**Background**
Our research group studies how delivery robots map and share sidewalks. We need a small four-wheeled robot that carries hot food and our sensors, built for our own experiments. We will build 10 a year.

**Goals**
- Carry 10 kg of food, kept warm, in a space of at least 350 x 320 x 260 mm.
- Drive at 1 m/s or more, cross raised slabs of 20 mm, climb 1 in 8, and turn round within a 1.1 m circle.
- Run 3 hours at a mean draw of 120 W. The battery is changed without tools.
- Hold itself on 1 in 8 without power. Our staff, but not passers-by, must be able to free a dead robot and push it.
- Anyone can stop the drives by hand while the computer keeps logging. The stop control may be struck with 100 N.
- Give the laser scanner a view all round, and see the pavement from 0.8 m ahead.
- Be visible to drivers at a height of 1.15 m or more.
- Let us move sensors between experiments without new metalwork.

**Constraints**
- At most 850 mm long and 700 mm wide, with 70 mm under the body and 33 kg without food.
- Each end takes 250 N downward, or 500 N inward, at its outermost point.
- Wet pavement and light rain.
- The scanner is ours: 103.3 mm across, 0.83 kg, a 1/4-20 thread in the middle, two 4 mm dowel holes 88.9 mm apart, beams 15° up and down.
- Our chargers suit 25.9 V lithium packs.
- Parts and outside work below USD 7,000 a robot, without the scanner.
- We have a prototype workshop with saws, lathes, mills, welding and several kinds of printer. Local suppliers do castings, mouldings, extrusions, gears, springs, sheet metal, textiles, woodwork, circuit boards and finishing.

# The design

**Turning on the spot sets the torque**

My first tally of masses is 38 kg empty, not 33, so I size the drives for 48 kg laden: 48 x 9.81 / 4 = 118 N on each wheel.

The 1.1 m circle decides the steering. With steered front wheels on a 380 mm wheelbase, the inner one turned 45°, the outer front corner sweeps a circle of about 2.2 m. Two driven wheels with castors would turn tightly, but a 100 mm castor needs a push of 1.33 times its load to climb a 20 mm slab. A 254 mm wheel needs 0.64 times. So I drive four 254 mm wheels and steer by running the two sides at different speeds.

The price is scrubbing. At a grip of 0.75, each wheel needs 0.75 x 118 x 380/510 x 0.127 = 8.4 Nm to turn the robot on the spot. That errs high, because thrust and scrub share the same grip. A square 510 x 510 stance would need 11.2 Nm, so I keep the wheelbase at 380. The other cases are smaller: the slab takes 118 x 0.068 = 8.0 Nm from a wheel that climbs unaided, and the slope about 2.3 Nm, of which 0.4 is the tyres' rolling.

A brushed 24 V, 120 W motor suits the 25.9 V supply. It gives 0.29 Nm at 4000 rpm. Through 44:1 at 76% that is 9.7 Nm, which I rate at 9.5, and 91 rpm, or 1.2 m/s.

**Four long motors in a 390 mm tub**

A gearmotor with brake and encoder is 194 mm long behind its face and has a 24 mm shaft. Two in line with the wheels need 436 mm, and the tub is 390 wide inside. Their gearheads would also carry the wheels. So each motor lies beside its axle and drives it by ANSI 25 chain over 14 and 28 teeth, after a 22:1 planetary head. One motor of each pair lies ahead of its axle and the other behind. At the 15 Nm peak the chain pulls 15 / 0.0284 = 530 N; such a chain breaks near 3.5 kN. Slots in the floor give 5 mm for tension, and plugged holes below let the chains be oiled.

Each 15 mm C45 axle runs in two 6202 bearings 45 mm apart, in a turned 6061 housing. The worst sum, chain pull plus a wheel pushed sideways, puts about 1.2 kN on the inner bearing, against a static rating near 3.7 kN. Only the turning inner rings are tight.

The wheels are 4.10/3.50-4 tyres on split rims, so a tube is changed without tyre levers. Each half is spun from 1.5 mm S355, and one former serves both. I estimate 280 MPa in the disc at 2 bar, which is close enough to 355 that a rim must be tested. A burst could hurt someone, so the sheet must be 2 mm: 280 x (1.5/2)² = 158 MPa, for 0.7 kg more.

**One deck, with everything reached from a different side**

The tub is 3 mm 5052 sheet, bent and welded. A cast or moulded body would need tooling that ten robots a year can't repay. The floor lies 90 mm up. Drives and motor drivers sit under a gasketed lid, and battery, computer and power parts stand on top of it.

Above the tub I use 20 mm slotted aluminium profile with cast brackets. A welded tube frame would be lighter, but each new sensor position would mean more welding. The slots answer that need, and they are one cause of the excess mass.

The tyres leave 126 mm between them. A pack 104 mm wide slides out through that gap once its latch is lifted, with no tool and no loose lead. It holds 25.9 x 17.5 = 453 Wh, or 3.8 hours at 120 W.

For the food I compare an aluminium box and a sewn bag. A box of 440 x 400 x 340 in 2 mm sheet weighs about 4.9 kg bare; the bag, with 15 mm foam, about 2.7. The sensor shelf leaves no room for a lid to open, so the bag's front panel unzips and folds down. Its space is about 408 x 368 x 296 mm.

The scanner stands on a tower above that shelf, on a 3 mm plate. The dowel holes are reamed on a mill, because laser-cut holes wouldn't hold a press fit. One pin is a diamond, which takes up 0.15 mm of error in the holes' distance. The lowest beam meets the ground 3.5 m out. A webcam tilted 20° covers the near pavement, from 0.65 m ahead of the bumper if its vertical field is 44°.

**Stopping it, and moving it afterwards**

Each motor has a spring-applied 0.2 Nm brake. Through 44:1 the four hold 35 Nm, or 277 N at the tyres; the slope pulls 58 N. The stop button, the release handle's contact and a watchdog relay lie in series with the coils of the contactor and the brakes. Any of them cuts the drives, while computer and scanner have their own branch and stay on.

To free a dead robot, a handle locked by a key pulls four Bowden cables, one to each brake lever. Electrical release would be simpler, but fails with a flat pack. Each wire pulls through its own spring, so unequal cables still lift all four brakes. The handle then needs up to 4 x 24 = 96 N, which is stiff for one hand.

**Made ten at a time**

Sheet pieces are laser cut and bent, mostly in two gauges, 2 and 3 mm, each with an inside radius equal to its thickness. Profile is sawn, and where screws enter its ends the core is tapped M5. Axles, hubs, housings and sprockets are turned, then milled or broached. The boxes with many bosses and lead notches are printed in nylon powder. Gearmotors, brakes, chains, battery and all electronics but the controller board are bought.

The tub is welded and coated first, then fitted with posts and with axles already in their housings. The outer two motors go in before the inner two, since they slide under the end flanges, and each gets its chain at once. Next come drivers and the loaded lid, then panels, bumpers, deck, frame, sensors, wheels and bag. Motor leads stay in the tub. Leads through the lid and deck pass rubber grommets, and six leads cross the battery's way on its printed guard, clear of the sliding pack. For service, with the bag off, six screws under holes in the deck and five plugs, one of them inside the controller's box, free the whole body, which lifts off and bares the lid.

**Against the brief**

- Payload: met, with the food spread over the bag's floor. The deck's open front edge, taken as a free strip, sees about 29 MPa and sags 9 mm; in fact it comes to rest on the side panels, 0.5 mm below it, before that. Food space: met. Warmth over a trip: to be tested.
- Speed: met, 1.2 m/s. Slab and slope: met on torque, 8.0 and 2.3 of 9.5 Nm, with the weight shared evenly.
- Turning circle: met, 0.96 m, at 8.4 of 9.5 Nm. Above a grip of 0.85 it draws on the 15 Nm peak, so long spells of turning on rough dry concrete are to be tested.
- Run time: met, 3.8 hours. Battery change: met.
- Holding on the slope: met. Pushing by hand: to be tested, as the gearheads still turn with the wheels.
- Stop while logging: met. The struck button puts about 72 MPa in the shelf: met.
- Scanner view: missed. The marker pole hides a sliver of under 2°, and the scanner's own lead shades its lowest beams over about 20° toward the loading end. The lead must drop through the plate, close behind the scanner. Can you accept the pole's sliver? Pavement view: met, 0.65 m, if the camera has that field. On the shelf's front edge, 772 mm up and 268 mm behind the bumper's face, it sees from 772 / tan 42° - 268 = 589 mm.
- Visibility: missed. The white pole's tip is 1.30 m up, but above 1.0 m it is only a 4.9 mm rod without a flag. It needs a bright flag from 1.15 m up, clear of the scanner's beams.
- Moving sensors: met on the frame's free slots; the scanner's own plate is drilled for it.
- Size: met, 756 x 602 mm. Ground clearance: met, 86 mm under the lowest screw heads before the tyres squash.
- Mass: missed, about 38 kg. Deck, frame and tower take 7.8 kg and the four drives 8.9. The rear frame must go, its sensors moving to the shelf, which saves about 1 kg of the 5.7 that thicker rims make it. Deck plate and tub weigh only about 5 kg, so the other 4.7, and the weight of panel and contact strips, must come from frame, tub, wheels and drives together. A new tally must show that they can spare it with the rims at 2 mm.
- End loads: bar and arms hold, at 62 and about 130 MPa. The tub's 3 mm end walls behind them are to be tested.
- Wet pavement: to be tested; the drives are gasketed and sealed. Light rain: missed when it blows in at the loading end, and the webcam has no cover. I leave that end of the electronics bay open for access to the fuses and air for the computer. A removable louvred panel must close it, clear of the network lead that loops 8 mm past the tub's end, with the computer's cooling then tested, and the webcam needs a hood.
- Cost: not costed. Stock profile, flat-cut sheet, bought drives and the absence of moulds serve it.

The bumpers have no contact switches, so the robot could pin someone with 0.75 x 48 x 9.81 = 353 N. Each needs a contact strip, wired into the stop loop; the squeeze that remains is to be tested. One limit remains my choice: there is only one camera.

I haven't drawn any of this into the model that follows; rims, scanner lead, flag, panel, webcam hood, contact strips and the 33 kg hold up its release.

design.py (build123d, millimetres) builds the pieces and their assembly, and ends with product, the parts list, where each made piece names the folder of its shop programs. Its other words: bodies: what moves as one, the first standing still; joins: how the copies of a body hold; joints: a tree, each at 0 in the pose drawn; stops: copies that meet at the end of a range; couples: gears, screws, belts and cables; rolls: how it runs on the floor; cables: drawn only; order: each copy with the way it comes from, and how far; show: about six seconds of the product at work; along: threaded on before the wire is fixed; carries: the load of its use; yearly: how many are made in a year; spec: the ratings, loads, sizes and flows of such a product; drives: what moves each axis; tools: tool points with their payload. Part 1 of 4:

FILE: design.py
"""Four-wheel skid-steer delivery robot. It travels toward +x, camera first.
In the names, the front is the end at which it is loaded, -x, and left is -y."""
import math
from collections import defaultdict

from build123d import *


# ---------------------------------------------------------------- sizes

# Screws: clearance holes, and the holes that clinch nuts and standoffs are pressed into.
# Every screw in metal goes in with medium thread locker
CLEAR = {3: 3.4, 4: 4.5, 5: 5.5, 6: 6.6}
PITCH = {3: 0.5, 4: 0.7, 5: 0.8, 6: 1, 6.35: 1.27}
CLINCH_HOLE = {3: 4.2, 4: 5.4, 5: 6.4}
WASHER = {4: (9, 0.8), 5: (10, 1)}  # ISO 7089
PLATE, SHEET = 3, 2  # the two usual gauges; each is bent to an inside radius of its thickness
CUT_PLAY = 0.5  # of a pilot in a cut hole
EDGE_BREAK = 0.3  # on the open cut edges of pieces that are too long to tumble

# Wheels: 4.10/3.50-4 tiller tyres on split rims with a 4 inch bead seat
WHEELBASE, TRACK, TYRE_D, TYRE_W = 380, 510, 254, 92
AXLE_Z = TYRE_D / 2
LUGS, LUG_DEPTH, LUG_SWEEP = 12, 9, 22
BEAD_D, RIM_D, RIM_T, RIM_DEPTH, RIM_BEND = 101.6, 126, 1.5, 32, 3.5
RIM_PCD, HUB_PCD = 76, 50  # the outer bolts hold the halves together against the air; the inner screws hold the wheel on its hub
VALVE_Z, VALVE_D, VALVE_L, VALVE_HOLE = 13, 11, 6, 11.5  # the rubber foot of a TR87 valve, in the standard rim hole
HUB_D, HUB_L, HUB_FLANGE_D, HUB_FLANGE, HUB_NECK = 30, 30, 60, 8, 7

# Axle in two 6202 bearings of C3 clearance, with DIN 6885 keys, a DIN 472 circlip and a DIN 3760 seal
AXLE_D, SLIDE_FIT, LAND_D = 15, 0.03, 20
AXLE_SEAT_D, AXLE_WAIST_D, HOUSING_SEAT_D = 15.01, 14.9, 35.01  # the turning rings are tight on m5; the standing ones slide into H7
BEARING_D, BEARING_W, BEARING_SPAN, RING_D = 35, 11, 45, 21.4
HOUSING_D, HOUSING_L, HOUSING_LIP, HOUSING_LIP_D, HOUSING_NOSE = 42, 70, 3, 30, 36
HOUSING_FLANGE_D, HOUSING_FLATS, HOUSING_FLANGE = 70, 48, 10
HOUSING_SCREWS = [(x, y) for x in (-25, 25) for y in (-14, 14)]
CIRCLIP_D, CIRCLIP_T, CIRCLIP_GROOVE, SEAL_D, SEAL_W = 37, 1.5, 1.6, 35.2, 7
KEY_W, KEY_L, HUB_KEY_L, KEY_SINK, KEY_TOP = 5, 14, 25, 3, 9.8  # the long key presses on the aluminium hub with 41 MPa at the 15 N m peak
SPACER_D, SPACER_BORE, COLLAR_L, END_TAP, END_GAP = 21, 15.2, 4, 12, 1
END_WASHER_D, END_WASHER_T = 22, 5  # unpainted, so that the end screw keeps its preload

# ANSI 25 chain over 14 and 28 teeth, whose gaps lie midway between the least and the most of ISO 606
CHAIN_PITCH, CHAIN_LINKS, BUSH_D, SEAT_R, TOOTH_W, CHAIN_CENTRES = 6.35, 40, 3.3, 1.7, 2.8, 58.6
RELIEF_DEPTH, RELIEF_W = 3, 0.8  # off both sides of each tooth, to lead the link plates on
SPROCKET_TEETH, SPROCKET_HUB_D = 28, 28
PINION_TEETH, PINION_HUB_D, PINION_SCREW_Z = 14, 20, 10  # ISO 606 allows a hub of 20.7 under the link plates

# Gearmotor: 12 mm shaft with a shoulder, 4 mm key, 28 mm pilot and four M5 on a 42 circle
GEAR_RATIO, GEARHEAD_D, GEARHEAD_L, MOTOR_D, MOTOR_L = 22, 52, 60, 54, 100
OUTPUT_D, OUTPUT_L, OUTPUT_NECK_D, OUTPUT_SHOULDER, PILOT_D, MOTOR_PCD = 12, 24, 15, 4, 28, 42
MOTOR_KEY_W, MOTOR_KEY_L, MOTOR_KEY_SINK, MOTOR_KEY_TOP, MOTOR_KEY_Z = 4, 14, 2.5, 7.8, 15
TAIL_D, TAIL_SHAFT_D, BRAKE_L, ENCODER_L, TAIL_SCREWS = 48, 6, 22, 12, [(0, -20), (0, 20)]
MOUNT_R, MOUNT_FOOT_X, MOUNT_FOOT, TENSION_SLOT = 27, (4, 48), 46, 5
MOUNT_SCREWS = [(x, z) for x in (14, 38) for z in (-15, -37)]
MOTOR_END = -GEARHEAD_L - MOTOR_L
CLAMP_Z, CLAMP_T, CLAMP_BORE, CLAMP_D, CLAMP_SLIT, CLAMP_LUG = MOTOR_END + 16, 8, 54.2, 62, 6, 10  # carries the motor's tail
CLAMP_FOOT_X, CLAMP_PINCH_X, CLAMP_TAP = 22, 35, 9
OUTLETS = {"motor": (7, -15), "brake": (-11, -9), "encoder": (-28, -19)}  # where the leads leave: from the can's end, and above the axis

# Hand release: a key-locked handle in the tub's end, under the bumper, pulls a lined Bowden cable to each brake's lever; all four stay under the lid.
# A lever takes 4.9 of the stroke and about 12 N. Each wire is pulled through a spring set to 19 N, which takes the rest; a barrel adjuster sets its play
LEVER_PIVOT, LEVER_EYE, LEVER_SWING, LEVER_ROOM = 27, 46, 15, 7.2
SEAT_W, SEAT_L, ADJUSTER_THREAD, ADJUSTER_HEAD, ADJUSTER_OUT, LOCK_NUT_T = 9, 9, 12, (8, 10), 3, 2.5  # M5, with 3 mm of setting either way
STEM_D, STEM_FLATS, PISTON_D, PISTON_L, RIB_Z, WIRE_PITCH = 14, 12, 18, 26, (-0.8, 4), 7.2
RELEASE_AT, RELEASE_HOLE, RELEASE_L, RELEASE_TRAVEL = (-112, AXLE_Z - WIRE_PITCH / 2), 22.3, 44, 8
RELEASE_GRIP = (56, 16, 18, 25)  # width, height, and its back and front from the wall: the tyres meet a kerb before it does
LOCK_D, LOCK_BAR, LOCK_TURN = 9, (17, 4, 3), 90
SPRING_D, SPRING_WIRE, SPRING_L, NIPPLE_L = 6.3, 0.8, 20, 2  # 16 coils, 32 long when free, 1.6 N a mm
BOWDEN_D, BOWDEN_WIRE, BOWDEN_BEND, BOWDEN_SOCKET = 4, 1.5, 25, 6
BOWDEN_LANES = {"front": -119.5, "rear": -70.5}  # where the front pair passes under each bulkhead

# Tub and lid. The chains are oiled and tensioned from below, through four plugged holes.
# Six screws under the deck's key holes and five plugs free the whole body, which lifts off the posts and bares the lid.
# All that stands on the lid is screwed from above, and the leads that pass it can be unplugged
TUB_L, TUB_W, TUB_Z, TUB_H = 580, 396, 90, 70
NOSE_L, NOSE_ANGLE = 38, 25
SIDE_FLANGE, END_FLANGE, CORNER_GAP, ACCESS_D = 48, 27, 1, 12
LID_L, LID_W, GASKET_T, GASKET_GAP = 558, 334, 3, 2
GASKET_STOP_D = 8  # rings in the gaskets take the screws' force, and leave the foam squeezed by a third
LID_SIDE_SCREWS = [(x, y) for x in (-246, -82, 82, 246) for y in (-158, 158)]
LID_END_SCREWS = [(x, y) for x in (-271, 271) for y in (-66, 66)]
BULKHEAD_X, BULKHEAD_FLANGE, BULKHEAD_SCREW_X, BULKHEAD_PORT = 92, 22, 78, (92, 110)  # they stiffen the floor under the motors, and carry the battery
LID_MIDDLE_SCREWS = [(x, y) for x in (-BULKHEAD_SCREW_X, BULKHEAD_SCREW_X) for y in (-75, 75)]
LID_SCREWS = LID_SIDE_SCREWS + LID_END_SCREWS + LID_MIDDLE_SCREWS
CHAIN_PORT_D, LEAD_CLIP_X = 25, 155
FLOOR_Z, TUB_TOP = TUB_Z + PLATE, TUB_Z + TUB_H
LID_Z = TUB_TOP + GASKET_GAP
LID_TOP = LID_Z + SHEET
GROMMET_BORE, GROMMET_HOLE, GROMMET_LIP, BUSH_BORE, BUSH_HOLE, PORT_HOLE = 16, 20, 2, 4, 6, 22
LID_GROMMETS = {"front": (-WHEELBASE / 2, 102), "rear": (WHEELBASE / 2, 116), "left": (-5, -128), "right": (48, -128)}

# The drive's stations, measured outward from the robot's middle plane
CHAIN_Y, MOTOR_Y = 145, 124
HOUSING_Y = TUB_W / 2 - HOUSING_NOSE
BEARING_Y = HOUSING_Y + HOUSING_LIP
LAND_Y = BEARING_Y + BEARING_SPAN + BEARING_W
HUB_Y = TRACK / 2 - RIM_T - HUB_FLANGE - HUB_NECK
SPROCKET_Y = CHAIN_Y - TOOTH_W / 2
SPROCKET_L = BEARING_Y - COLLAR_L - SPROCKET_Y
AXLE_Y = SPROCKET_Y + END_GAP
AXLE_L = HUB_Y + HUB_L - END_GAP - AXLE_Y
AXLE_KEYS = {"Axle key": (KEY_L, 2 + KEY_L / 2), "Hub key": (HUB_KEY_L, AXLE_L - 2 - HUB_KEY_L / 2)}  # length and middle
PINION_L = SPROCKET_Y + TOOTH_W - MOTOR_Y - OUTPUT_SHOULDER  # seated on the shaft's shoulder, it runs in line with the sprocket
# Name: the axle's x, its side, and how many teeth the wheel stands turned. Left motors lie ahead of their axles, right ones behind
CORNERS = {"front left": (-WHEELBASE / 2, -1, -1), "front right": (-WHEELBASE / 2, 1, 3), "rear left": (WHEELBASE / 2, -1, 16), "rear right": (WHEELBASE / 2, 1, 9)}

# Frame of 20 series profile: slot 6, core for M5
PROFILE, PROFILE_R, CORE_D, CORE_TAP = 20, 1.5, 4.2, 16
SLOT_W, SLOT_LIP, SLOT_ROOM, SLOT_DEPTH, SLOT_FLOOR = 6.2, 1.8, 11, 6.1, 5.6
COUNTERBORE_D, COUNTERBORE = 9, 6.5
BRACKET, BRACKET_W, BRACKET_T, BRACKET_HOLE = 28, 18, 3, 18
KEY_HOLE = 10  # in the deck, over each post's screw
DECK_L, DECK_W, DECK_TOP = 600, 500, 305
SHELF_X, SHELF_L, SHELF_TOP = 10, 190, 748
TOWER_W, TOWER_TOP = 150, 908
REAR_X, REAR_TOP = 252, 670
POST_XS, POST_Y = (-132, 80, 270), 179
RAIL_Y, RAIL_Z = (DECK_W - PROFILE) / 2, DECK_TOP - SHEET - PROFILE / 2
CROSS_L, SHORT_L = DECK_W - 2 * PROFILE, SHELF_L - 2 * PROFILE
POST_L = RAIL_Z - PROFILE / 2 - TUB_TOP
UPRIGHT_L, LEG_L, REAR_L = SHELF_TOP - SHEET - DECK_TOP, TOWER_TOP - PLATE - SHELF_TOP, REAR_TOP - DECK_TOP
UPRIGHT_DX, LEG_Y = (SHELF_L - PROFILE) / 2, (TOWER_W - PROFILE) / 2
FOOT_HOLE = PROFILE / 2 + BRACKET_HOLE  # from an upright's middle to the screw in its bracket's foot
DECK_SCREWS = [(x, side * y) for x, y in ((-200, RAIL_Y), (POST_XS[1], 217), (POST_XS[2], 200)) for side in (-1, 1)]
DECK_GROMMETS = [(224, -150), (224, 150)]
SHELF_SCREWS = [(x, y) for x in (-UPRIGHT_DX, UPRIGHT_DX) for y in (-178, 178)]
TOWER_SCREWS = [(x, y) for x in (-58, 58) for y in (-LEG_Y, LEG_Y)]
PANEL_X, PANEL_Z, PANEL_PLAY, PANEL_LAP = (-286, DECK_L / 2), TUB_TOP + 1, 1, 3
PANEL_H = DECK_TOP - SHEET - PANEL_PLAY / 2 - PANEL_Z  # up to the deck, against the tyres' spray
REAR_PANEL_H = RAIL_Z - PROFILE / 2 + PANEL_LAP - PANEL_Z  # it laps the last cross rail
PANEL_SCREW_ZS = (172, 249)
PANEL_SCREWS = [(x, z) for x in POST_XS for z in PANEL_SCREW_ZS if (x, z) != (POST_XS[1], PANEL_SCREW_ZS[1])]
REAR_PANEL_SCREWS = [(y, z) for y in (-POST_Y, POST_Y) for z in (206, 266)]
REAR_PANEL_X = POST_XS[2] + PROFILE / 2

# Bumpers
BUMPER_X, BUMPER_Z, BUMPER_L, FOAM_D, FOAM_SLIT = 350, 170, 590, 55, 5.2
BAR_D, BAR_WALL, BAR_L = 25, 2.5, 570  # softened by the weld, an end still takes the 35 J of a laden bump before it reaches the tyre
TIE_YS, TIE_W, TIE_T, TIE_BITE = (-202, 0, 202), 7, 1.2, 0.5
ARM_Y, ARM_W, ARM_T, ARM_BEND, ARM_SCREW_ZS = 165, 45, 5, 7, (121, 143)

# Pole, in front of the near upright
POLE_OFFSET, POLE_D, POLE_WALL, POLE_TOP = 11, 8, 1.5, 1000
WHIP_D, WHIP_TOP, WHIP_LAP = 4.9, 1300, 40
SOCKET_D, SOCKET_L, SOCKET_BORE, SOCKET_DEPTH, SOCKET_STUD = 13, 75, 8.1, 35, 7
POLE_CLIP_ZS, POLE_CLIP_SCREW = (391, 434, 593), 12
POLE_AT = (SHELF_X - SHELF_L / 2 - POLE_OFFSET, -RAIL_Y)
CLIP_REACH, CLIP_BORE = 9, 13  # cable clips: from the profile's face to the middle of the loop
CABLE_CLIP_ZS, CABLE_CLIP_YS = (356, 636), (98, 190)  # on the front uprights, and under the shelf's front rail

# Lidar: 1/4-20 in the middle and two 4 mm dowels, as on the VLP-16
LIDAR_D, LIDAR_BASE, LIDAR_WINDOW, LIDAR_CAP, LIDAR_DX = 103.3, 19, 38, 14.7, 27
GLAND_SEAT_D, LIDAR_GLAND_L = 15, 16
LIDAR_DOWELS, DOWEL_SEAT = [(0, -44.45), (0, 44.45)], 3.98
DOWEL_D, DOWEL_L, DIAMOND_D, DIAMOND_LAND, DIAMOND_W = 4, 8, 3.98, 1, 3.2  # one pin is a diamond, so that the holes may lie 0.15 nearer or further apart
DIAMOND_SHANK, DIAMOND_SEAT = 3, 2.98  # ground to m6, as the dowel is; its head seats on the plate, and the lidar shuts it in
STOP_AT, STOP_HOLE, STOP_TRAVEL = (-3, 205), 22.3, 4  # 22 mm panel mount, on the shelf
BOX_AT, BOX_L, BOX_W, BOX_WALL = (-14, -217), 152, 58, 2.5  # on the shelf
BOX_FRONT, BOX_REAR, BOX_RIDGE, BOX_BEVEL = 30, 52, 57, 7
BOX_SCREWS = [(x, y) for x in (-50, 66) for y in (-4, 21)]
BOX_GROMMET, INTERFACE_AT, INTERFACE_SCREWS, BOX_PORT = (-28, 6), (24, -2), [(-22, 0), (22, 0)], (38, 14)
GLAND_HOLE, BOX_GASKET_W = 12.4, 3.5
CAMERA_Y, CAMERA_L, CAMERA_D, CAMERA_H, CAMERA_Z = -186, 92, 30, 34, 29
CAMERA_CLIP_PLAY = 0.6  # of the rail between the clip's jaws
CAMERA_TILT = 20  # down, so that it sees the pavement from 0.65 m ahead of the bumper
GNSS_Y, GNSS_RISE, GNSS_REACH, GNSS_SCREWS = -70, 32, 40, [(0, -9), (0, 9)]
TOP_RAIL_X = REAR_X - PROFILE / 2

# Bag: coated nylon over foam, with a liner
BAG_X, BAG_L, BAG_W, BAG_H = -62, 440, 400, 342
BAG_PILLOW, BAG_SAG, BAG_CORNER, BAG_BAND, BAG_HEM = 14, 13, 18, 36, 30
FLAP_Z, FLAP_GAP, STRAP_X, STRAP_W, HANDLE_Z = 288, 5, 121, 50, 356
CLOTH, QUILT, WEBBING, BINDING_RISE = 0.5, 1.5, 1.5, 3.5
FLAP_HEM, SIDE_BAND_Z, SIDE_BAND_W, LID_TONGUE_W, ZIP_X, ZIP_SLIDER_YS = 15, 150, 15, 356, -1, (-22, -36)
FOAM_T, SEAM, FOAM_TOP, STIFFENER_T = 15, 12, 320, 1
DOOR_HINGE, DOOR_SWING = (BAG_L / 2 + 1, 3), 90  # the front panel unzips and folds down
TAPE_L, TAPE_W, TAPE_T, TAPE_Y = 400, 50, 2, 140  # hook and loop between bag and deck

# Battery: it slides in its cradle on the lid, onto the cradle's contacts, and comes out between the far wheels when its latch is lifted
BATTERY, BATTERY_Y, BATTERY_PLAY, BATTERY_OUT = (104, 200, 76), 92, 0.3, 210
BATTERY_GROOVE, BATTERY_SOCKET = (4, 8, 14), (22, 24)
CRADLE_W, CRADLE_T, CRADLE_EAR, CRADLE_HEAD, CRADLE_STUDS = 112, 8, 12, (80, 24, 46), (-14, 14)
CRADLE_SCREWS = [(x, y) for x in (-63.5, 63.5) for y in (-80, 40)]
LATCH_W, LATCH_Y, LATCH_PAD, LATCH_TRAVEL = 12, (84, 90), (22, 30), 6

# A guard roofs the battery's way, and carries each lead that crosses it in two clips
GUARD_W, GUARD_END, GUARD_WALL, GUARD_ROOM, GUARD_CLIP_X, GUARD_CLIP = 114, 50, 1.6, 3, 52, (4.2, 2.6, 6)  # the clip's bore, mouth and length
GUARD_H = CRADLE_T + BATTERY[2] + GUARD_ROOM + GUARD_WALL
GUARD_LANES = {"receiver": 2, "camera": 11, "usb": 20, "radio": 29, "front left brake": 114, "front right brake": 124}

# Motor drivers, on the tub's walls
DRIVER, DRIVER_Z, COOLING_PLATE = (76, 50, 20), 125, (180, 56)
DRIVER_SCREWS = [(x, y) for x in (-33, 33) for y in (-20, 20)]
DRIVER_WAYS, DRIVER_POWER_Y, DRIVER_SIGNAL_Y = (-22, 0, 22), -12, 15

# Plugs: width and height of the nose, and the length of the grip. Each job and voltage has a shape of its own,
# and a driver's two channels differ by the place of a key groove
PLUG_DEPTH, PLUG_GRIP, PLUG_GROOVE = 6, 0.04, 1.5
PLUG_SIZES = {"USB plug": (12, 4.5, 22), "Network plug": (11.7, 8, 14), "Power plug": (7, 7, 18), "Router plug": (10, 5, 18), "Driver plug": (15, 8, 12), "Signal plug": (10, 3, 8),
              "Motor plug A": (11, 10, 12), "Motor plug B": (11, 10, 12), "Encoder plug A": (8, 5, 8), "Encoder plug B": (8, 5, 8)}
PLUG_KEYS = {"Motor plug A": -2.5, "Motor plug B": 2.5, "Encoder plug A": -1.5, "Encoder plug B": 1.5}

# Equipment on the lid. Name: middle, size, and the M3 screws through its ears, which go into clinch nuts
UNITS = {"Converter 12 V": ((-92, -112), (64, 56, 22), [(-37, 0), (37, 0)]),
         "Converter 5 V": ((-110, -54), (46, 36, 18), [(0, -23), (0, 23)]),
         "Inertial unit": ((125, 128), (30, 30, 12), [(-20, 0), (20, 0)]),
         "Radio receiver": ((-256, 50), (18, 58, 18), [(0, -34), (0, 34)]),
         "Negative bus": ((-8, -88), (80, 18, 12), [(-45, 0), (45, 0)]),
         "Contactor": ((160, -48), (62, 36, 48), [(-25, 0), (25, 0)]),
         "Main fuse": ((38, -57), (64, 24, 20), [(-20, 17), (20, -17)]),
         "Diode pair": ((118, -118), (44, 24, 14), [(0, -17), (0, 17)]),
         "Charge fuse": ((186, -136), (44, 16, 14), [(-27, 0), (27, 0)]),
         "Sense fuse": ((150, -84), (44, 16, 14), [(-27, 0), (27, 0)])}
LIDAR_OUTLET = [("Power plug", -16, 13)]  # on the 12 V converter; sockets are the plug, and its place across and up the face
COMPUTER_FRONT, COMPUTER_BACK = [("Network plug", 30, 16)], [("Power plug", -34, 16), ("USB plug", -12, 32), ("USB plug", 8, 32), ("USB plug", 28, 32)]
ROUTER_FRONT, ROUTER_BACK = [("Network plug", y, 10) for y in (-36, -18, 0, 18, 36)], [("Router plug", -45, 10), ("Network plug", -22, 10)]
STUD_H, EAR_T, EAR_W = 8, 3, 10
COMPUTER_X, COMPUTER, COMPUTER_RISE = -212, (112, 115, 48), 28
COMPUTER_SCREWS = [(-25, 6), (39, 6)]  # x and z in each of its sides
BRIDGE_X, BRIDGE_L, BRIDGE_W, BRIDGE_H, BRIDGE_FOOT = -205, 76, COMPUTER[1] + 2 * SHEET, 88, 22
BRIDGE_SCREWS = [(x, y) for x in (-26, 26) for y in (-72, 72)]
ROUTER_DX, ROUTER, ROUTER_SCREWS = -13, (100, 120, 22), [(x, y) for x in (-14, 38) for y in (-40, 40)]
FUSES_X, FUSES_Y, FUSES_Z, FUSE_BLOCK, FUSE_PITCH = -256, -116, 225, (84, 50, 14), 14
FUSE_STAND_W, FUSE_STAND_FOOT, RETURN_Z = 56, 26, 180
FUSE_STAND_SCREWS, FUSE_BLOCK_SCREWS = [(17, -16), (17, 16)], [(-18, 0), (18, 0)]
SWITCH_AT, SWITCH_HOLE, CHARGE_AT, CHARGE_HOLE = (-100, 222), 22.3, (-150, 222), 16.2  # y and z on the rear panel

# Controller board: the middles of its plugs
BOARD_AT, BOARD, BOARD_RISE = (178, 40), (140, 90, 1.6), 6
BOARD_SCREWS = [(x, y) for x in (-65, 65) for y in (-40, 40)]
PLUGS = {"front left brake": (-52, 38), "front right brake": (-41, 38), "rear left brake": (-18, 38), "rear right brake": (-7, 38),
         "left driver": (-59, 14), "right driver": (-59, 24), "radio": (59, 12), "inertial unit": (59, 22),
         "supply": (-60, -26), "release": (34, 38), "stop": (50, 38), "contactor": (-18, -38), "usb": (42, -25)}

# The board's box stands on the lid, with a foam gasket below it and another under its cover. The leads lie tight in notches in its rim, so that no plug has to pass a hole
CASE_L, CASE_W, CASE_H, CASE_WALL, CASE_GASKET_W, CASE_BOSS_D, CASE_BOSS_L = 150, 116, 38, 2, 3.5, 8, 12
CASE_SCREWS = [(x, y) for x in (-80, 80) for y in (-46, 46)]
COVER_SCREWS = [(x, y) for x in (-70, 0, 70) for y in (-63, 63)] + [(-80, 0), (80, 0)]
# Lead: its diameter, the way that it leaves the box, and its notch's place along that wall
NOTCHES = {**{name: (3, (0, 1), PLUGS[name][0]) for name in (*(corner + " brake" for corner in CORNERS), "release", "inertial unit")}, "stop": (4, (0, 1), PLUGS["stop"][0]),
           **{name: (3, (-1, 0), PLUGS[name][1]) for name in ("left driver", "right driver")}, "radio": (3, (-1, 0), GUARD_LANES["radio"] - BOARD_AT[1]), "usb": (3.5, (-1, 0), GUARD_LANES["usb"] - BOARD_AT[1]),
           "supply plus": (2.5, (0, -1), PLUGS["supply"][0] + 2), "supply minus": (2.5, (0, -1), PLUGS["supply"][0] - 2), "contactor": (3, (0, -1), -46), "sense": (2, (0, -1), 12)}

X, Y, Z = Vector(1, 0, 0), Vector(0, 1, 0), Vector(0, 0, 1)
CUT, KEEP = Mode.SUBTRACT, Mode.INTERSECT
ON_BASE = (Align.CENTER, Align.CENTER, Align.MIN)


# ---------------------------------------------------------------- sketches and features

def polar(radius, angle):
    return radius * math.cos(math.radians(angle)), radius * math.sin(math.radians(angle))


def shifted(points, by):
    return [(x + by[0], y + by[1]) for x, y in points]


def outline(points, plane=Plane.XY):
    """A sketch through points; a third number rounds that corner."""
    with BuildSketch(plane) as sketch:
        Polygon(*[p[:2] for p in points], align=None)
        for x, y, radius in (p for p in points if len(p) == 3):
            fillet(sketch.vertices().sort_by_distance((x, y, 0))[0], radius)
    return sketch.sketch


def folded(middle, thickness, plane=Plane.XY, radius=None):
    """The section of a sheet that is folded along the middle line given."""
    radius = radius or thickness
    ways = [(Vector(b) - Vector(a)).normalized() for a, b in zip(middle, middle[1:])]
    sides = []
    for side in (1, -1):
        points = []
        for point, before, after in zip(middle, [ways[0], *ways], [*ways, ways[-1]]):
            at = Vector(point) + Z.cross(before + after) * (side * thickness / 2 / (1 + before.dot(after)))
            turn = before.cross(after).Z * side
            points.append((at.X, at.Y, radius + thickness * (turn < 0)) if abs(turn) > 1e-6 else (at.X, at.Y))
        sides += points[::side]
    return outline(sides, plane)


def mirrored(half):
    """A line's right half, from the middle outward, and its mirror image."""
    return [(-p[0], *p[1:]) for p in half[::-1]] + half


def block(x, y, z, mode=Mode.ADD):
    """A box between two values of x, of y and of z."""
    with Locations((sum(x) / 2, sum(y) / 2, sum(z) / 2)):
        Box(abs(x[1] - x[0]), abs(y[1] - y[0]), abs(z[1] - z[0]), mode=mode)


def boss(d, start, end, at=((0, 0),), plane=Plane.XY, mode=Mode.ADD):
    """Cylinders square to the plane."""
    with Locations(*[plane.location * Pos(x, y, (start + end) / 2) for x, y in at]):
        Cylinder(d / 2, abs(end - start), mode=mode)


def holes(d, start, end, at=((0, 0),), plane=Plane.XY):
    boss(d, start, end, at, plane, CUT)


def turned(points, mode=Mode.ADD):
    """Revolves (radius, z) points about z."""
    revolve(outline(points, Plane.XZ), Axis.Z, mode=mode)


def slab(length, width, radius, start, end, at=(0, 0), mode=Mode.ADD):
    with BuildSketch(Plane.XY.offset(start)) as sketch:
        with Locations(at):
            RectangleRounded(length, width, radius)
    extrude(sketch.sketch, end - start, mode=mode)


def ears(screws, width, start, end):
    """A round-ended strip from one screw to the other."""
    first, second = screws
    with BuildSketch(Plane.XY.offset(start)) as sketch:
        SlotCenterPoint((Vector(first) + Vector(second)) / 2, second, width)
    extrude(sketch.sketch, end - start)


def key_shape(length, width, z, start, end, mode=Mode.ADD):
    """A round-ended key or key seat along z, from start to end in x."""
    with BuildSketch(Plane.YZ.offset(start)) as sketch:
        with Locations((0, z)):
            SlotOverall(length, width, rotation=90)
    extrude(sketch.sketch, end - start, mode=mode)


# ---------------------------------------------------------------- tub

def motor_x(corner):
    x, side, _ = CORNERS[corner]
    return x + side * CHAIN_CENTRES


MOUNT_SLOTS = {name: [(motor_x(name) - side * dx, side * (MOTOR_Y + dz)) for dx, dz in MOUNT_SCREWS] for name, (_, side, _) in CORNERS.items()}
CLAMP_SLOTS = {name: (motor_x(name) - side * CLAMP_FOOT_X, side * (MOTOR_Y + CLAMP_Z + CLAMP_T / 2)) for name, (_, side, _) in CORNERS.items()}
CHAIN_PORTS = [(x + side * CHAIN_CENTRES * 0.6, side * CHAIN_Y) for x, side, _ in CORNERS.values()]
POSTS = [(x, y) for x in POST_XS for y in (-POST_Y, POST_Y)]
ARM_SCREWS = [(y, z) for y in (-ARM_Y, ARM_Y) for z in ARM_SCREW_ZS]
NOSE_SLOPE = math.tan(math.radians(NOSE_ANGLE))


def make_tub():
    """A channel with return flanges; z = 0 is the underside."""
    low, high, wall = PLATE / 2, TUB_H - PLATE / 2, (TUB_W - PLATE) / 2
    axles = [(x, AXLE_Z - TUB_Z) for x in (-WHEELBASE / 2, WHEELBASE / 2)]
    with BuildPart() as tub:
        extrude(folded(mirrored([(wall, low), (wall, high), (TUB_W / 2 - SIDE_FLANGE, high)]), PLATE, Plane.YZ), TUB_L / 2 - PLATE, both=True)
        extrude(outline([(NOSE_L - TUB_L / 2, 0), (NOSE_L - TUB_L / 2, PLATE), (PLATE - TUB_L / 2, PLATE + (NOSE_L - PLATE) * NOSE_SLOPE, PLATE),
                         (PLATE - TUB_L / 2, TUB_H), (-TUB_L / 2, TUB_H), (-TUB_L / 2, 0)], Plane.XZ), TUB_W, both=True, mode=CUT)
        block((-TUB_L, NOSE_L - TUB_L / 2), (-TUB_W, TUB_W), (0, 2 * PLATE), CUT)
        holes(HOUSING_D + CUT_PLAY, -TUB_W, TUB_W, axles, Plane.XZ)
        holes(CLEAR[6], -TUB_W, TUB_W, [p for axle in axles for p in shifted(HOUSING_SCREWS, axle)], Plane.XZ)
        holes(CLEAR[3], -TUB_W, TUB_W, shifted(DRIVER_SCREWS, (0, DRIVER_Z - TUB_Z)), Plane.XZ)
        holes(CLINCH_HOLE[4], TUB_H - PLATE, TUB_H, LID_SIDE_SCREWS)
        holes(CLEAR[6], TUB_H - PLATE, TUB_H, POSTS)  # with room for the error of four bends
        holes(ACCESS_D, 0, PLATE, POSTS)  # for the key that tightens the posts
        holes(CHAIN_PORT_D, 0, PLATE, CHAIN_PORTS)
        with BuildSketch():
            with Locations([slot for name in CORNERS for slot in (*MOUNT_SLOTS[name], CLAMP_SLOTS[name])]):
                SlotCenterToCenter(TENSION_SLOT, CLEAR[5])
        extrude(amount=PLATE, mode=CUT)
    return tub.part


def make_end_wall(foot):
    """Closes the channel; its flange lies between the channel's. x = 0 is its outer face, and its plain part begins foot above the underside."""
    high, bend, flange = TUB_H - PLATE / 2, 2 * PLATE, TUB_W / 2 - SIDE_FLANGE - CORNER_GAP
    with BuildPart() as end:
        extrude(outline(mirrored([(TUB_W / 2, foot) if foot else (TUB_W / 2, 0, bend), (TUB_W / 2, TUB_H, bend)]), Plane.YZ), PLATE, dir=-X)
        block((-PLATE, 0), (-flange - PLATE, flange + PLATE), (TUB_H - bend - PLATE / 2, TUB_H), CUT)
        extrude(folded([(-PLATE / 2, TUB_H / 2), (-PLATE / 2, high), (-END_FLANGE, high)], PLATE, Plane.XZ), flange, both=True)
        if foot:
            (x, z), = shifted([polar(PLATE / 2, NOSE_ANGLE - 90)], (-NOSE_L, PLATE))
            extrude(folded([(x, z), (-PLATE / 2, z - (x + PLATE / 2) * NOSE_SLOPE), (-PLATE / 2, foot)], PLATE, Plane.XZ), TUB_W / 2, both=True)
        holes(CLINCH_HOLE[5], -PLATE, 0, shifted(ARM_SCREWS, (0, -TUB_Z)), Plane.YZ)
        holes(CLINCH_HOLE[4], TUB_H - PLATE, TUB_H, shifted([p for p in LID_END_SCREWS if p[0] > 0], (-TUB_L / 2, 0)))
    return end.part


def make_tub_end():
    with BuildPart() as end:
        add(make_end_wall(0))
        holes(RELEASE_HOLE, -PLATE, 0, shifted([RELEASE_AT], (0, -TUB_Z)), Plane.YZ)
    return end.part


def make_tub_nose():
    return make_end_wall(TUB_H / 2)


def make_bulkhead():
    """x = 0 is the face toward the motors, and z = 0 the tub's floor."""
    height, wall, flange = TUB_TOP - FLOOR_Z, TUB_W / 2 - PLATE - CUT_PLAY, TUB_W / 2 - SIDE_FLANGE - CORNER_GAP
    shoulder = height - 12  # passes under the tub's flanges and their nuts
    with BuildPart() as bulkhead:
        extrude(outline(mirrored([(wall - 4, 0), (wall, 4), (wall, shoulder)]), Plane.YZ), SHEET, dir=-X)
        extrude(folded([(-SHEET / 2, height / 2), (-SHEET / 2, height - SHEET / 2), (-BULKHEAD_FLANGE, height - SHEET / 2)], SHEET, Plane.XZ), flange, both=True)
        with BuildSketch(Plane.YZ):
            with Locations([(y, height / 2 - 2) for y in (-112, -40, 32)]):
                RectangleRounded(56, 36, 12)
            with Locations((-BOWDEN_LANES["front"], 0), (BOWDEN_LANES["rear"], 0)):
                RectangleRounded(14, 14, 3)
        extrude(amount=-SHEET, mode=CUT)
        holes(PORT_HOLE, -SHEET, 0, shifted([BULKHEAD_PORT], (0, -FLOOR_Z)), Plane.YZ)
        holes(CLINCH_HOLE[4], height - SHEET, height, shifted([p for p in LID_MIDDLE_SCREWS if p[0] > 0], (-BULKHEAD_X, 0)))
    return bulkhead.part


def make_lead_clip():
    """Holds the drives' leads away from the chain; they pass along x."""
    middle = BULKHEAD_PORT[1] - FLOOR_Z
    with BuildPart() as clip:
        slab(20, 20, 2, 0, 2)
        block((-2.5, 2.5), (-3, 3), (2, middle))
        boss(GROMMET_BORE + 3, -2.5, 2.5, [(0, middle)], Plane.YZ)
        holes(GROMMET_BORE, -2.5, 2.5, [(0, middle)], Plane.YZ)
    return clip.part


def make_blanking_plug(d):
    hole = d / 2
    with BuildPart() as plug:
        turned([(0, -1.5), (hole + 2, -1.5, 1), (hole + 2, 0), (hole, 0), (hole, PLATE), (hole + 0.8, PLATE), (hole - 0.5, PLATE + 2), (hole - 2, PLATE + 2), (hole - 2, 0), (0, 0)])
    return plug.part


def make_cooling_plate():
    """Outside the tub's wall, opposite a motor driver."""
    with BuildPart() as plate:
        slab(*COOLING_PLATE, 3, 0, SHEET)
        holes(CLEAR[3], 0, SHEET, DRIVER_SCREWS)
    return plate.part


UNIT_SCREWS = [p for at, _, screws in UNITS.values() for p in shifted(screws, at)]
EAR_SCREWS = UNIT_SCREWS + shifted(CASE_SCREWS, BOARD_AT)
LID_NUTS = shifted(BRIDGE_SCREWS, (BRIDGE_X, 0)) + shifted(FUSE_STAND_SCREWS, (FUSES_X, FUSES_Y)) + shifted(CRADLE_SCREWS, (0, BATTERY_Y))


def make_lid():
    with BuildPart() as lid:
        slab(LID_L, LID_W, 5, 0, SHEET)
        holes(CLEAR[5], 0, SHEET, LID_SCREWS)  # with room for the error of the tub's bends
        holes(PORT_HOLE, 0, SHEET, LID_GROMMETS.values())
        holes(CLINCH_HOLE[4], 0, SHEET, LID_NUTS)
        holes(CLINCH_HOLE[3], 0, SHEET, EAR_SCREWS + shifted(BOARD_SCREWS, BOARD_AT))
    return lid.part


def make_lid_gasket():
    """A frame, with a bar over each bulkhead."""
    width = TUB_W - 2 * SIDE_FLANGE
    with BuildPart() as gasket:
        slab(LID_L, LID_W, 5, 0, GASKET_T)
        slab(2 * (BULKHEAD_X - BULKHEAD_FLANGE), width, 5, 0, GASKET_T, mode=CUT)
        for end in (-1, 1):
            near, far = BULKHEAD_X - 2 * SHEET, TUB_L / 2 - END_FLANGE
            slab(far - near, width, 5, 0, GASKET_T, (end * (near + far) / 2, 0), CUT)
        holes(GASKET_STOP_D + 0.2, 0, GASKET_T, LID_SCREWS)
    return gasket.part


def make_bridge():
    """Carries the router on top, and the computer between its legs."""
    leg = (BRIDGE_W - SHEET) / 2
    with BuildPart() as bridge:
        extrude(folded(mirrored([(leg, BRIDGE_H - SHEET / 2), (leg, SHEET / 2), (BRIDGE_W / 2 + BRIDGE_FOOT, SHEET / 2)]), SHEET, Plane.YZ), BRIDGE_L / 2, both=True)
        holes(CLEAR[4], 0, SHEET, BRIDGE_SCREWS)
        holes(CLEAR[3], BRIDGE_H - SHEET, BRIDGE_H, shifted(ROUTER_SCREWS, (ROUTER_DX, 0)))
        holes(CLEAR[3], -BRIDGE_W, BRIDGE_W, shifted(COMPUTER_SCREWS, (COMPUTER_X - BRIDGE_X, COMPUTER_RISE)), Plane.XZ)
        with BuildSketch(Plane.XZ):
            with Locations((0, BRIDGE_H / 2)):
                RectangleRounded(BRIDGE_L - 24, BRIDGE_H - 32, 6)  # the computer breathes through these
        extrude(amount=BRIDGE_W, both=True, mode=CUT)
    return bridge.part


def make_fuse_stand():
    middle = FUSES_Z - LID_TOP
    with BuildPart() as stand:
        extrude(folded([(FUSE_STAND_FOOT, PLATE / 2), (PLATE / 2, PLATE / 2), (PLATE / 2, middle + 12)], PLATE, Plane.XZ), FUSE_STAND_W / 2, both=True)
        holes(CLEAR[4], 0, PLATE, FUSE_STAND_SCREWS)
        holes(CLEAR[3], 0, PLATE, shifted(FUSE_BLOCK_SCREWS, (0, middle)), Plane.YZ)
        holes(BUSH_HOLE, 0, PLATE, RETURN_HOLES, Plane.YZ)
    return stand.part


# ---------------------------------------------------------------- drive

MOTOR_SCREWS = [polar(MOTOR_PCD / 2, angle) for angle in (45, 135, 225, 315)]
RIM_BOLTS = [polar(RIM_PCD / 2, angle) for angle in (45, 135, 225, 315)]
HUB_SCREWS = [polar(HUB_PCD / 2, angle) for angle in (0, 90, 180, 270)]


def make_motor_mount():
    """z is the motor's axis, and z = 0 its face. The foot lies toward the axle, clear of the tub's nose."""
    floor, (heel, toe) = FLOOR_Z - AXLE_Z, MOUNT_FOOT_X
    with BuildPart() as mount:
        extrude(folded([(floor + PLATE / 2, -MOUNT_FOOT), (floor + PLATE / 2, PLATE / 2), (-MOUNT_R, PLATE / 2)], PLATE, Plane.YZ.offset(heel)), toe - heel, dir=X)
        extrude(outline([(-MOUNT_R, -MOUNT_R, 22), (toe, -MOUNT_R), (toe, -16, 6), (20, MOUNT_R, 14), (-MOUNT_R, MOUNT_R, 22)]), PLATE, dir=Z)
        holes(PILOT_D + CUT_PLAY, 0, PLATE)
        holes(CLEAR[5], 0, PLATE, MOTOR_SCREWS)
        holes(CLINCH_HOLE[5], -floor - PLATE, -floor, MOUNT_SCREWS, Plane.XZ)
    return mount.part


def clamp_outline():
    """A slit ring on a foot; x points to the axle."""
    floor, lug = FLOOR_Z - AXLE_Z, CLAMP_PINCH_X + 6
    with BuildSketch() as ring:
        Circle(CLAMP_D / 2)
        add(outline([(0, floor), (CLAMP_FOOT_X + 10, floor), (lug, floor / 2), (lug, CLAMP_LUG), (0, CLAMP_LUG)]))
        Circle(CLAMP_BORE / 2, mode=CUT)
        Rectangle(lug, CLAMP_SLIT, align=(Align.MIN, Align.CENTER), mode=CUT)
    return ring.sketch


CLAMP_TAPS = [(CLAMP_FOOT_X, FLOOR_Z - AXLE_Z, 1), (CLAMP_PINCH_X, -CLAMP_SLIT / 2, -1)]  # M4: where each begins, and its way along y


def make_motor_clamp():
    with BuildPart() as clamp:
        extrude(clamp_outline(), CLAMP_T)
        holes(CLEAR[4], -CLAMP_LUG, 0, [(CLAMP_PINCH_X, CLAMP_T / 2)], Plane.XZ)
        for x, y, way in CLAMP_TAPS:
            mouth = Plane((x, y, CLAMP_T / 2), z_dir=Y * way)
            holes(4, 0, CLAMP_TAP, plane=mouth)
            holes(3.3, CLAMP_TAP, CLAMP_TAP + 2, plane=mouth)
    return clamp.part


def make_bearing_housing():
    body, flange, bore, lip = HOUSING_D / 2, HOUSING_FLANGE_D / 2, HOUSING_SEAT_D / 2, HOUSING_LIP_D / 2
    face, back, groove = HOUSING_NOSE, HOUSING_NOSE + HOUSING_FLANGE, LAND_Y - HOUSING_Y
    with BuildPart() as housing:
        turned([(lip, 0), (body - 1, 0), (body, 1), (body, face), (flange - 0.5, face), (flange, face + 0.5), (flange, back - 0.5), (flange - 0.5, back),
                (body, back), (body, HOUSING_L - 0.5), (body - 0.5, HOUSING_L), (bore + 0.5, HOUSING_L), (bore, HOUSING_L - 1), (bore, HOUSING_LIP), (lip, HOUSING_LIP)])
        block((-flange, flange), (-HOUSING_FLATS / 2, HOUSING_FLATS / 2), (0, HOUSING_L), KEEP)
        holes(CIRCLIP_D, groove, groove + CIRCLIP_GROOVE)
        holes(6, face, back, HOUSING_SCREWS)
    return housing.part


AXLE_WAIST = (BEARING_Y + BEARING_W + 1 - AXLE_Y, LAND_Y - BEARING_W - 1 - AXLE_Y)  # between the two seats


def make_axle():
    seat, waist, slide, land = AXLE_SEAT_D / 2, AXLE_WAIST_D / 2, (AXLE_D - SLIDE_FIT) / 2, LAND_D / 2
    first, shoulder, hub = BEARING_Y - AXLE_Y - 1, LAND_Y - AXLE_Y, HUB_Y - AXLE_Y
    with BuildPart() as axle:
        turned([(0, 0), (slide - 0.8, 0), (slide, 0.8), (slide, first), (seat, first + 0.5),
                (seat, AXLE_WAIST[0]), (waist, AXLE_WAIST[0]), (waist, AXLE_WAIST[1] - 0.5), (seat, AXLE_WAIST[1]),
                (seat, shoulder), (land, shoulder), (land, hub - 1.5), (land - 0.6, hub), (slide, hub), (slide, AXLE_L - 0.8), (slide - 0.8, AXLE_L), (0, AXLE_L)])
        for length, z in AXLE_KEYS.values():
            key_shape(length, KEY_W, z, AXLE_D / 2 - KEY_SINK, seat, CUT)
        holes(5, 0, END_TAP)
        holes(5, AXLE_L - END_TAP, AXLE_L)
        holes(4.2, END_TAP, END_TAP + 3)
        holes(4.2, AXLE_L - END_TAP - 3, AXLE_L - END_TAP)
    return axle.part


def make_spacer(length):
    """Bears on a bearing's inner ring only."""
    inner, outer = SPACER_BORE / 2, SPACER_D / 2
    with BuildPart() as spacer:
        turned([(inner + 0.4, 0), (outer, 0), (outer, length), (inner + 0.4, length), (inner, length - 0.4), (inner, 0.4)])
    return spacer.part


def make_bearing_spacer():
    return make_spacer(BEARING_SPAN - BEARING_W)


def make_sprocket_spacer():
    return make_spacer(COLLAR_L)


def make_end_washer():
    with BuildPart() as washer:
        boss(END_WASHER_D, 0, END_WASHER_T)
        holes(CLEAR[5], 0, END_WASHER_T)
    return washer.part


def pitch_radius(teeth):
    return CHAIN_PITCH / 2 / math.sin(math.pi / teeth)


def tip_radius(teeth):
    return round(CHAIN_PITCH * (0.6 + 1 / math.tan(math.pi / teeth)), 1) / 2


def tooth_gap(teeth):
    """The gap on +x: a seat for the bush, and two convex flanks. Gives the seat's centre, and the centre, root and end of the flank on +y."""
    seating_angle = 130 - 90 / teeth
    flank_r = round(BUSH_D * (0.12 * (teeth + 2) + 0.008 * (teeth ** 2 + 180)) / 2, 1)
    seat, way = Vector(pitch_radius(teeth), 0), Vector(polar(1, 180 - seating_angle / 2))
    centre = seat + way * (SEAT_R + flank_r)
    return seat, centre, seat + way * SEAT_R, centre - way.rotate(Axis.Z, math.degrees(CHAIN_PITCH / 2 / flank_r)) * flank_r


def cut_teeth(teeth):
    seat, centre, root, tip = tooth_gap(teeth)
    flank_r, other_root, other_tip = (root - centre).length, Vector(root.X, -root.Y), Vector(tip.X, -tip.Y)
    with BuildSketch() as gap:
        with BuildLine():
            RadiusArc(tip, root, flank_r)
            ThreePointArc(root, seat - X * SEAT_R, other_root)
            RadiusArc(other_root, other_tip, flank_r)
            Polyline(other_tip, other_tip + X * 2, tip + X * 2, tip)
        make_face()
    with BuildSketch() as gaps:
        with PolarLocations(0, teeth):
            add(gap.sketch)
    extrude(gaps.sketch, TOOTH_W, mode=CUT)


def make_toothed(teeth, hub_d, length, bore, key_w, key_top):
    tip = tip_radius(teeth)
    with BuildPart() as wheel:
        turned([(bore / 2 + 0.5, 0), (tip - RELIEF_DEPTH, 0), (tip, RELIEF_W), (tip, TOOTH_W - RELIEF_W), (tip - RELIEF_DEPTH, TOOTH_W), (hub_d / 2, TOOTH_W),
                (hub_d / 2, length - 0.5), (hub_d / 2 - 0.5, length), (bore / 2 + 0.5, length), (bore / 2, length - 0.5), (bore / 2, 0.5)])
        cut_teeth(teeth)
        block((0, key_top), (-key_w / 2, key_w / 2), (0, length), CUT)
    return wheel.part


def make_axle_sprocket():
    return make_toothed(SPROCKET_TEETH, SPROCKET_HUB_D, SPROCKET_L, AXLE_D, KEY_W, KEY_TOP)


def make_motor_sprocket():
    with BuildPart() as pinion:
        add(make_toothed(PINION_TEETH, PINION_HUB_D, PINION_L, OUTPUT_D, MOTOR_KEY_W, MOTOR_KEY_TOP))
        holes(4, -PINION_HUB_D, 0, [(0, PINION_SCREW_Z)], Plane.XZ)
    return pinion.part


def make_chain():
    """The axle is at the origin and the motor on +x."""
    big = [Vector(polar(pitch_radius(SPROCKET_TEETH), 180 - k * 360 / SPROCKET_TEETH)) for k in range(9)]
    small = [X * CHAIN_CENTRES + Vector(polar(pitch_radius(PINION_TEETH), k * 360 / PINION_TEETH)) for k in range(3, -1, -1)]
    free = CHAIN_LINKS // 2 - len(big) - len(small) + 2
    half = big + [big[-1] + (small[0] - big[-1]) * (k / free) for k in range(1, free)] + small
    pins = half + [Vector(p.X, -p.Y) for p in half[-2:0:-1]]
    links = [Location((a + b) / 2, math.degrees(math.atan2((b - a).Y, (b - a).X))) for a, b in zip(pins, pins[1:] + pins[:1])]
    with BuildPart() as chain:
        for first, height, faces in ((0, 5.8, (-2.35, 1.6)), (1, 5, (-3.1, 2.35))):
            with BuildSketch(*[Plane.XY.offset(z) for z in faces]):
                with Locations(links[first::2]):
                    SlotCenterToCenter(CHAIN_PITCH, height)
            extrude(amount=0.75)
        boss(BUSH_D, -1.6, 1.6, [(p.X, p.Y) for p in pins])
    return chain.part


def make_hub():
    bore, neck, flange, back, face = AXLE_D / 2, HUB_D / 2, HUB_FLANGE_D / 2, HUB_NECK, HUB_NECK + HUB_FLANGE
    with BuildPart() as hub:
        turned([(bore + 0.6, 0), (neck - 0.5, 0), (neck, 0.5), (neck, back), (flange - 0.5, back), (flange, back + 0.5), (flange, face - 0.5), (flange - 0.5, face),
                (neck, face), (neck, HUB_L - 1), (neck - 1, HUB_L), (bore + 0.6, HUB_L), (bore, HUB_L - 0.6), (bore, 0.6)])
        block((0, KEY_TOP), (-KEY_W / 2, KEY_W / 2), (0, HUB_L), CUT)
        holes(5, back, face, HUB_SCREWS)
    return hub.part


RIM_LINE = [((HUB_D + CUT_PLAY) / 2, RIM_T / 2), ((BEAD_D - RIM_T) / 2, RIM_T / 2), ((BEAD_D - RIM_T) / 2, RIM_DEPTH), (RIM_D / 2 - 4.5, RIM_DEPTH + 1), (RIM_D / 2 - 0.5, RIM_DEPTH + 5)]


def make_inner_rim():
    with BuildPart() as rim:
        revolve(folded(RIM_LINE, RIM_T, Plane.XZ, RIM_BEND), Axis.Z)
        holes(CLEAR[6], 0, RIM_T, RIM_BOLTS)
        holes(CLEAR[5], 0, RIM_T, HUB_SCREWS)
    return rim.part


def make_outer_rim():
    with BuildPart() as rim:
        add(make_inner_rim())
        holes(VALVE_HOLE, BEAD_D / 2 - 4, BEAD_D / 2 + 1, [(0, VALVE_Z)], Plane.YZ)
    return rim.part


CROWN = TYRE_D / 2 - LUG_DEPTH
CAVITY = [(BEAD_D / 2, 21), (62, 28), (78, 41, 25), (CROWN - 5.5, 40, 18)]

def both_sides(half):
    return half + [(p[0], -p[1], *p[2:]) for p in half[::-1] if p[1]]


def make_tyre():
    """Chevron lugs, staggered by half a pitch, run from the crown over each shoulder."""
    side = TYRE_W / 2
    carcass = [(BEAD_D / 2, RIM_DEPTH - 5), (BEAD_D / 2 + 4.5, RIM_DEPTH - 0.3), (RIM_D / 2 - 3, RIM_DEPTH + 0.4), (77, side, 28), (CROWN - 1.5, side - 1.5, 22), (CROWN + 0.5, 0, 200)]
    tread = [(CROWN - 2.5, -8), (TYRE_D / 2, -8), (TYRE_D / 2, 20, 60), (TYRE_D / 2 - 3, side - 2), (TYRE_D / 2 - 7, side), (106, side), (90, side - 5), (CROWN - 14, side - 10), (CROWN - 3.5, 22)]
    with BuildPart() as lug:
        sections = []
        for z, along, root, top in ((-6, 0, 20, 12), (12, 0.45, 25, 15), (30, 0.82, 24, 13), (side + 2, 1, 22, 11)):
            sections.append(outline([(86, -root / 2 - 2), (TYRE_D / 2 + 1, -top / 2), (TYRE_D / 2 + 1, top / 2), (86, root / 2 + 2)], Plane.XY.offset(z).rotated((0, 0, along * LUG_SWEEP))))
        loft(sections)
        turned(tread, KEEP)
    with BuildPart() as tyre:
        turned(both_sides(carcass))
        with PolarLocations(0, LUGS):
            add([lug.part, mirror(lug.part, Plane.XY, mode=Mode.PRIVATE).rotate(Axis.Z, 180 / LUGS)])
        turned(both_sides([*CAVITY, (CROWN - 4, 0, 200)]), CUT)
    return tyre.part


def make_inner_tube():
    section = outline(both_sides([*CAVITY, (CROWN - 4, 0, 200)]), Plane.XZ)
    with BuildPart() as tube:
        revolve(section, Axis.Z)
        boss(VALVE_D, BEAD_D / 2 - VALVE_L, BEAD_D / 2 + 0.5, [(0, VALVE_Z)], Plane.YZ)
        revolve(offset(section, -1, mode=Mode.PRIVATE), Axis.Z, mode=CUT)
    return tube.part


def make_valve():
    """The tube's bent brass stem, with its cap."""
    foot, knee, tip = BEAD_D / 2 - VALVE_L, BEAD_D / 2 - 17, (BEAD_D / 2 - 8, VALVE_Z + 30)
    with BuildPart() as valve:
        with BuildLine(Plane.XZ):
            FilletPolyline((foot, VALVE_Z), (knee, VALVE_Z), tip, radius=5)
        with BuildSketch(Plane.YZ.offset(foot)):
            with Locations((0, VALVE_Z)):
                Circle(3.3)
        sweep()
        boss(8.5, -9, 1, plane=Plane((tip[0], 0, tip[1]), z_dir=(tip[0] - knee, 0, tip[1] - VALVE_Z)))
    return valve.part


def make_gearhead():
    with BuildPart() as case:
        turned([(OUTPUT_NECK_D / 2 + 0.05, 2.5), (PILOT_D / 2 - 0.5, 2.5), (PILOT_D / 2, 2), (PILOT_D / 2, 0), (GEARHEAD_D / 2 - 1, 0), (GEARHEAD_D / 2, -1), (GEARHEAD_D / 2, -GEARHEAD_L),
                (21, -GEARHEAD_L), (21, -16), (OUTPUT_NECK_D / 2 + 0.05, -16)])
        holes(5, -10, 0, MOTOR_SCREWS)
    return case.part


def make_gearhead_shaft():
    with BuildPart() as shaft:
        turned([(0, OUTPUT_L), (OUTPUT_D / 2 - 0.6, OUTPUT_L), (OUTPUT_D / 2 - 0.01, OUTPUT_L - 0.6), (OUTPUT_D / 2 - 0.01, OUTPUT_SHOULDER),
                (OUTPUT_NECK_D / 2, OUTPUT_SHOULDER), (OUTPUT_NECK_D / 2, -16.1), (20, -16.1), (20, -24), (0, -24)])
        boss(15.5, -56, -24, [polar(12.8, angle) for angle in (0, 120, 240)])
        boss(40, -43, -38)
        key_shape(MOTOR_KEY_L, MOTOR_KEY_W, MOTOR_KEY_Z, OUTPUT_D / 2 - MOTOR_KEY_SINK, OUTPUT_D / 2, CUT)
    return shaft.part


def outlet_x(part):
    return math.sqrt((MOTOR_D if part == "motor" else TAIL_D) ** 2 / 4 - OUTLETS[part][1] ** 2) + 5


def lead_outlet(part, origin):
    """The bush that a lead leaves by; origin is where the piece's z = 0 lies from the can's end."""
    along, rise = OUTLETS[part]
    boss(7 if part == "motor" else 5, outlet_x(part) - 8, outlet_x(part), [(rise, along - origin)], Plane.YZ)


def make_motor_can():
    with BuildPart() as can:
        boss(MOTOR_D, MOTOR_END, -GEARHEAD_L)
        chamfer(can.edges().filter_by(GeomType.CIRCLE), 1)
        lead_outlet("motor", -MOTOR_END)
        holes(40, MOTOR_END + 10, -GEARHEAD_L - 6)
        holes(TAIL_SHAFT_D + 0.1, MOTOR_END, -GEARHEAD_L)
        holes(3, MOTOR_END, MOTOR_END + 8, TAIL_SCREWS)
    return can.part


def make_armature():
    with BuildPart() as armature:
        boss(TAIL_SHAFT_D, MOTOR_END - BRAKE_L - 8, -46)
        boss(9.6, -56, -46)  # sun
        boss(38.5, MOTOR_END + 28, -GEARHEAD_L - 12)
        boss(16, MOTOR_END + 10.1, -GEARHEAD_L - 6.1)  # commutator
        block((TAIL_SHAFT_D / 2 - 0.5, TAIL_SHAFT_D), (-TAIL_SHAFT_D, TAIL_SHAFT_D), (MOTOR_END - BRAKE_L - 8, MOTOR_END - 1), CUT)
    return armature.part


def make_tail_case(length, bore, room, start, end):
    """The case of the brake or of the encoder, hanging from z = 0."""
    with BuildPart() as case:
        boss(TAIL_D, -length, 0)
        chamfer(case.edges().filter_by(GeomType.CIRCLE), 0.8)
        holes(room, start, end)
        holes(TAIL_SHAFT_D + 4, -bore, 0)
        holes(CLEAR[3], -length, 0, TAIL_SCREWS)
    return case.part


BRAKE_SEATS = [(way * LEVER_ROOM - BRAKE_L / 2, way * (LEVER_ROOM + SEAT_L) - BRAKE_L / 2) for way in (-1, 1)]


def make_brake():
    """With a lug for the release lever. On either side of it stands a seat, which stops the lever and takes the cable's adjuster."""
    middle = -BRAKE_L / 2
    with BuildPart() as brake:
        add(make_tail_case(BRAKE_L, BRAKE_L, 33, -8, -3.9))
        lead_outlet("brake", 0)
        block((TAIL_D / 2 - 2, LEVER_PIVOT + 3), (-4, 4), (middle - 3, middle + 3))
        for way, (start, end) in zip((-1, 1), BRAKE_SEATS):
            block((TAIL_D / 2 - 2, LEVER_EYE), (-SEAT_W / 2, SEAT_W / 2), (start, middle + way * BRAKE_L / 2))
            boss(SEAT_W, start, end, [(LEVER_EYE, 0)])
            holes(5, start, end, [(LEVER_EYE, 0)])
        block((17.5, LEVER_EYE), (-1.6, 1.6), (middle - 5, middle + 5), CUT)
        holes(2.1, -4, 4, [(LEVER_PIVOT, middle)], Plane.XZ)
    return brake.part


def make_adjuster():
    """The sheath bears on the floor of the socket in its head; only the wire passes on. z = 0 is the head's underside."""
    (head_d, head_l), socket, bore = ADJUSTER_HEAD, BOWDEN_D / 2 + 0.1, BOWDEN_WIRE / 2 + 0.25
    with BuildPart() as adjuster:
        turned([(bore, -ADJUSTER_THREAD), (2, -ADJUSTER_THREAD), (2.5, 0.5 - ADJUSTER_THREAD), (2.5, 0), (head_d / 2, 0), (head_d / 2, head_l - 0.5), (head_d / 2 - 0.5, head_l),
                (socket, head_l), (socket, head_l - BOWDEN_SOCKET), (bore, head_l - BOWDEN_SOCKET)])
    return adjuster.part


def make_brake_lever():
    """Tipped either way, it lifts the brake's armature off the disc."""
    middle = -BRAKE_L / 2
    with BuildPart() as lever:
        block((18.5, LEVER_EYE + 3), (-1.5, 1.5), (middle - 1.5, middle + 1.5))
        boss(2, -4, 4, [(LEVER_PIVOT, middle)], Plane.XZ)
        boss(6, middle - 1.5, middle + 1.5, [(LEVER_EYE, 0)])
    return lever.part


def make_encoder():
    with BuildPart() as encoder:
        add(make_tail_case(ENCODER_L, 9, 21, -9, 0))
        lead_outlet("encoder", -BRAKE_L)
    return encoder.part


def make_tail_disc(d, start, end):
    """The brake's friction disc or the encoder's magnet, with a D bore."""
    with BuildPart() as disc:
        boss(d, start, end)
        holes(TAIL_SHAFT_D, start, end)
        block((TAIL_SHAFT_D / 2 - 0.5, TAIL_SHAFT_D), (-2, 2), (start, end))
    return disc.part


def make_ring(bore, d, length):
    with BuildPart() as ring:
        boss(d, 0, length)
        holes(bore, 0, length)
    return ring.part


def make_circlip():
    with BuildPart() as clip:
        boss(CIRCLIP_D, 0, CIRCLIP_T)
        holes(31.5, 0, CIRCLIP_T, [(0.7, 0)])
        boss(5.4, 0, CIRCLIP_T, [polar(15.4, -22), polar(15.4, 22)])
        holes(2, 0, CIRCLIP_T, [polar(15.4, -22), polar(15.4, 22)])
        block((0, CIRCLIP_D), (-3, 3), (0, CIRCLIP_T), CUT)
    return clip.part


def make_lip_seal():
    with BuildPart() as seal:
        turned([(LAND_D / 2, 1), (LAND_D / 2 + 1.5, 1), (LAND_D / 2 + 3, SEAL_W - 2), (BEARING_D / 2 - 2, SEAL_W - 2), (BEARING_D / 2 - 2, 0), (SEAL_D / 2, 0),
                (SEAL_D / 2, SEAL_W), (LAND_D / 2 + 1.5, SEAL_W), (LAND_D / 2, 2.5)])
    return seal.part


def make_key(length, width):
    with BuildPart() as key:
        key_shape(length, width, 0, 0, width)
    return key.part
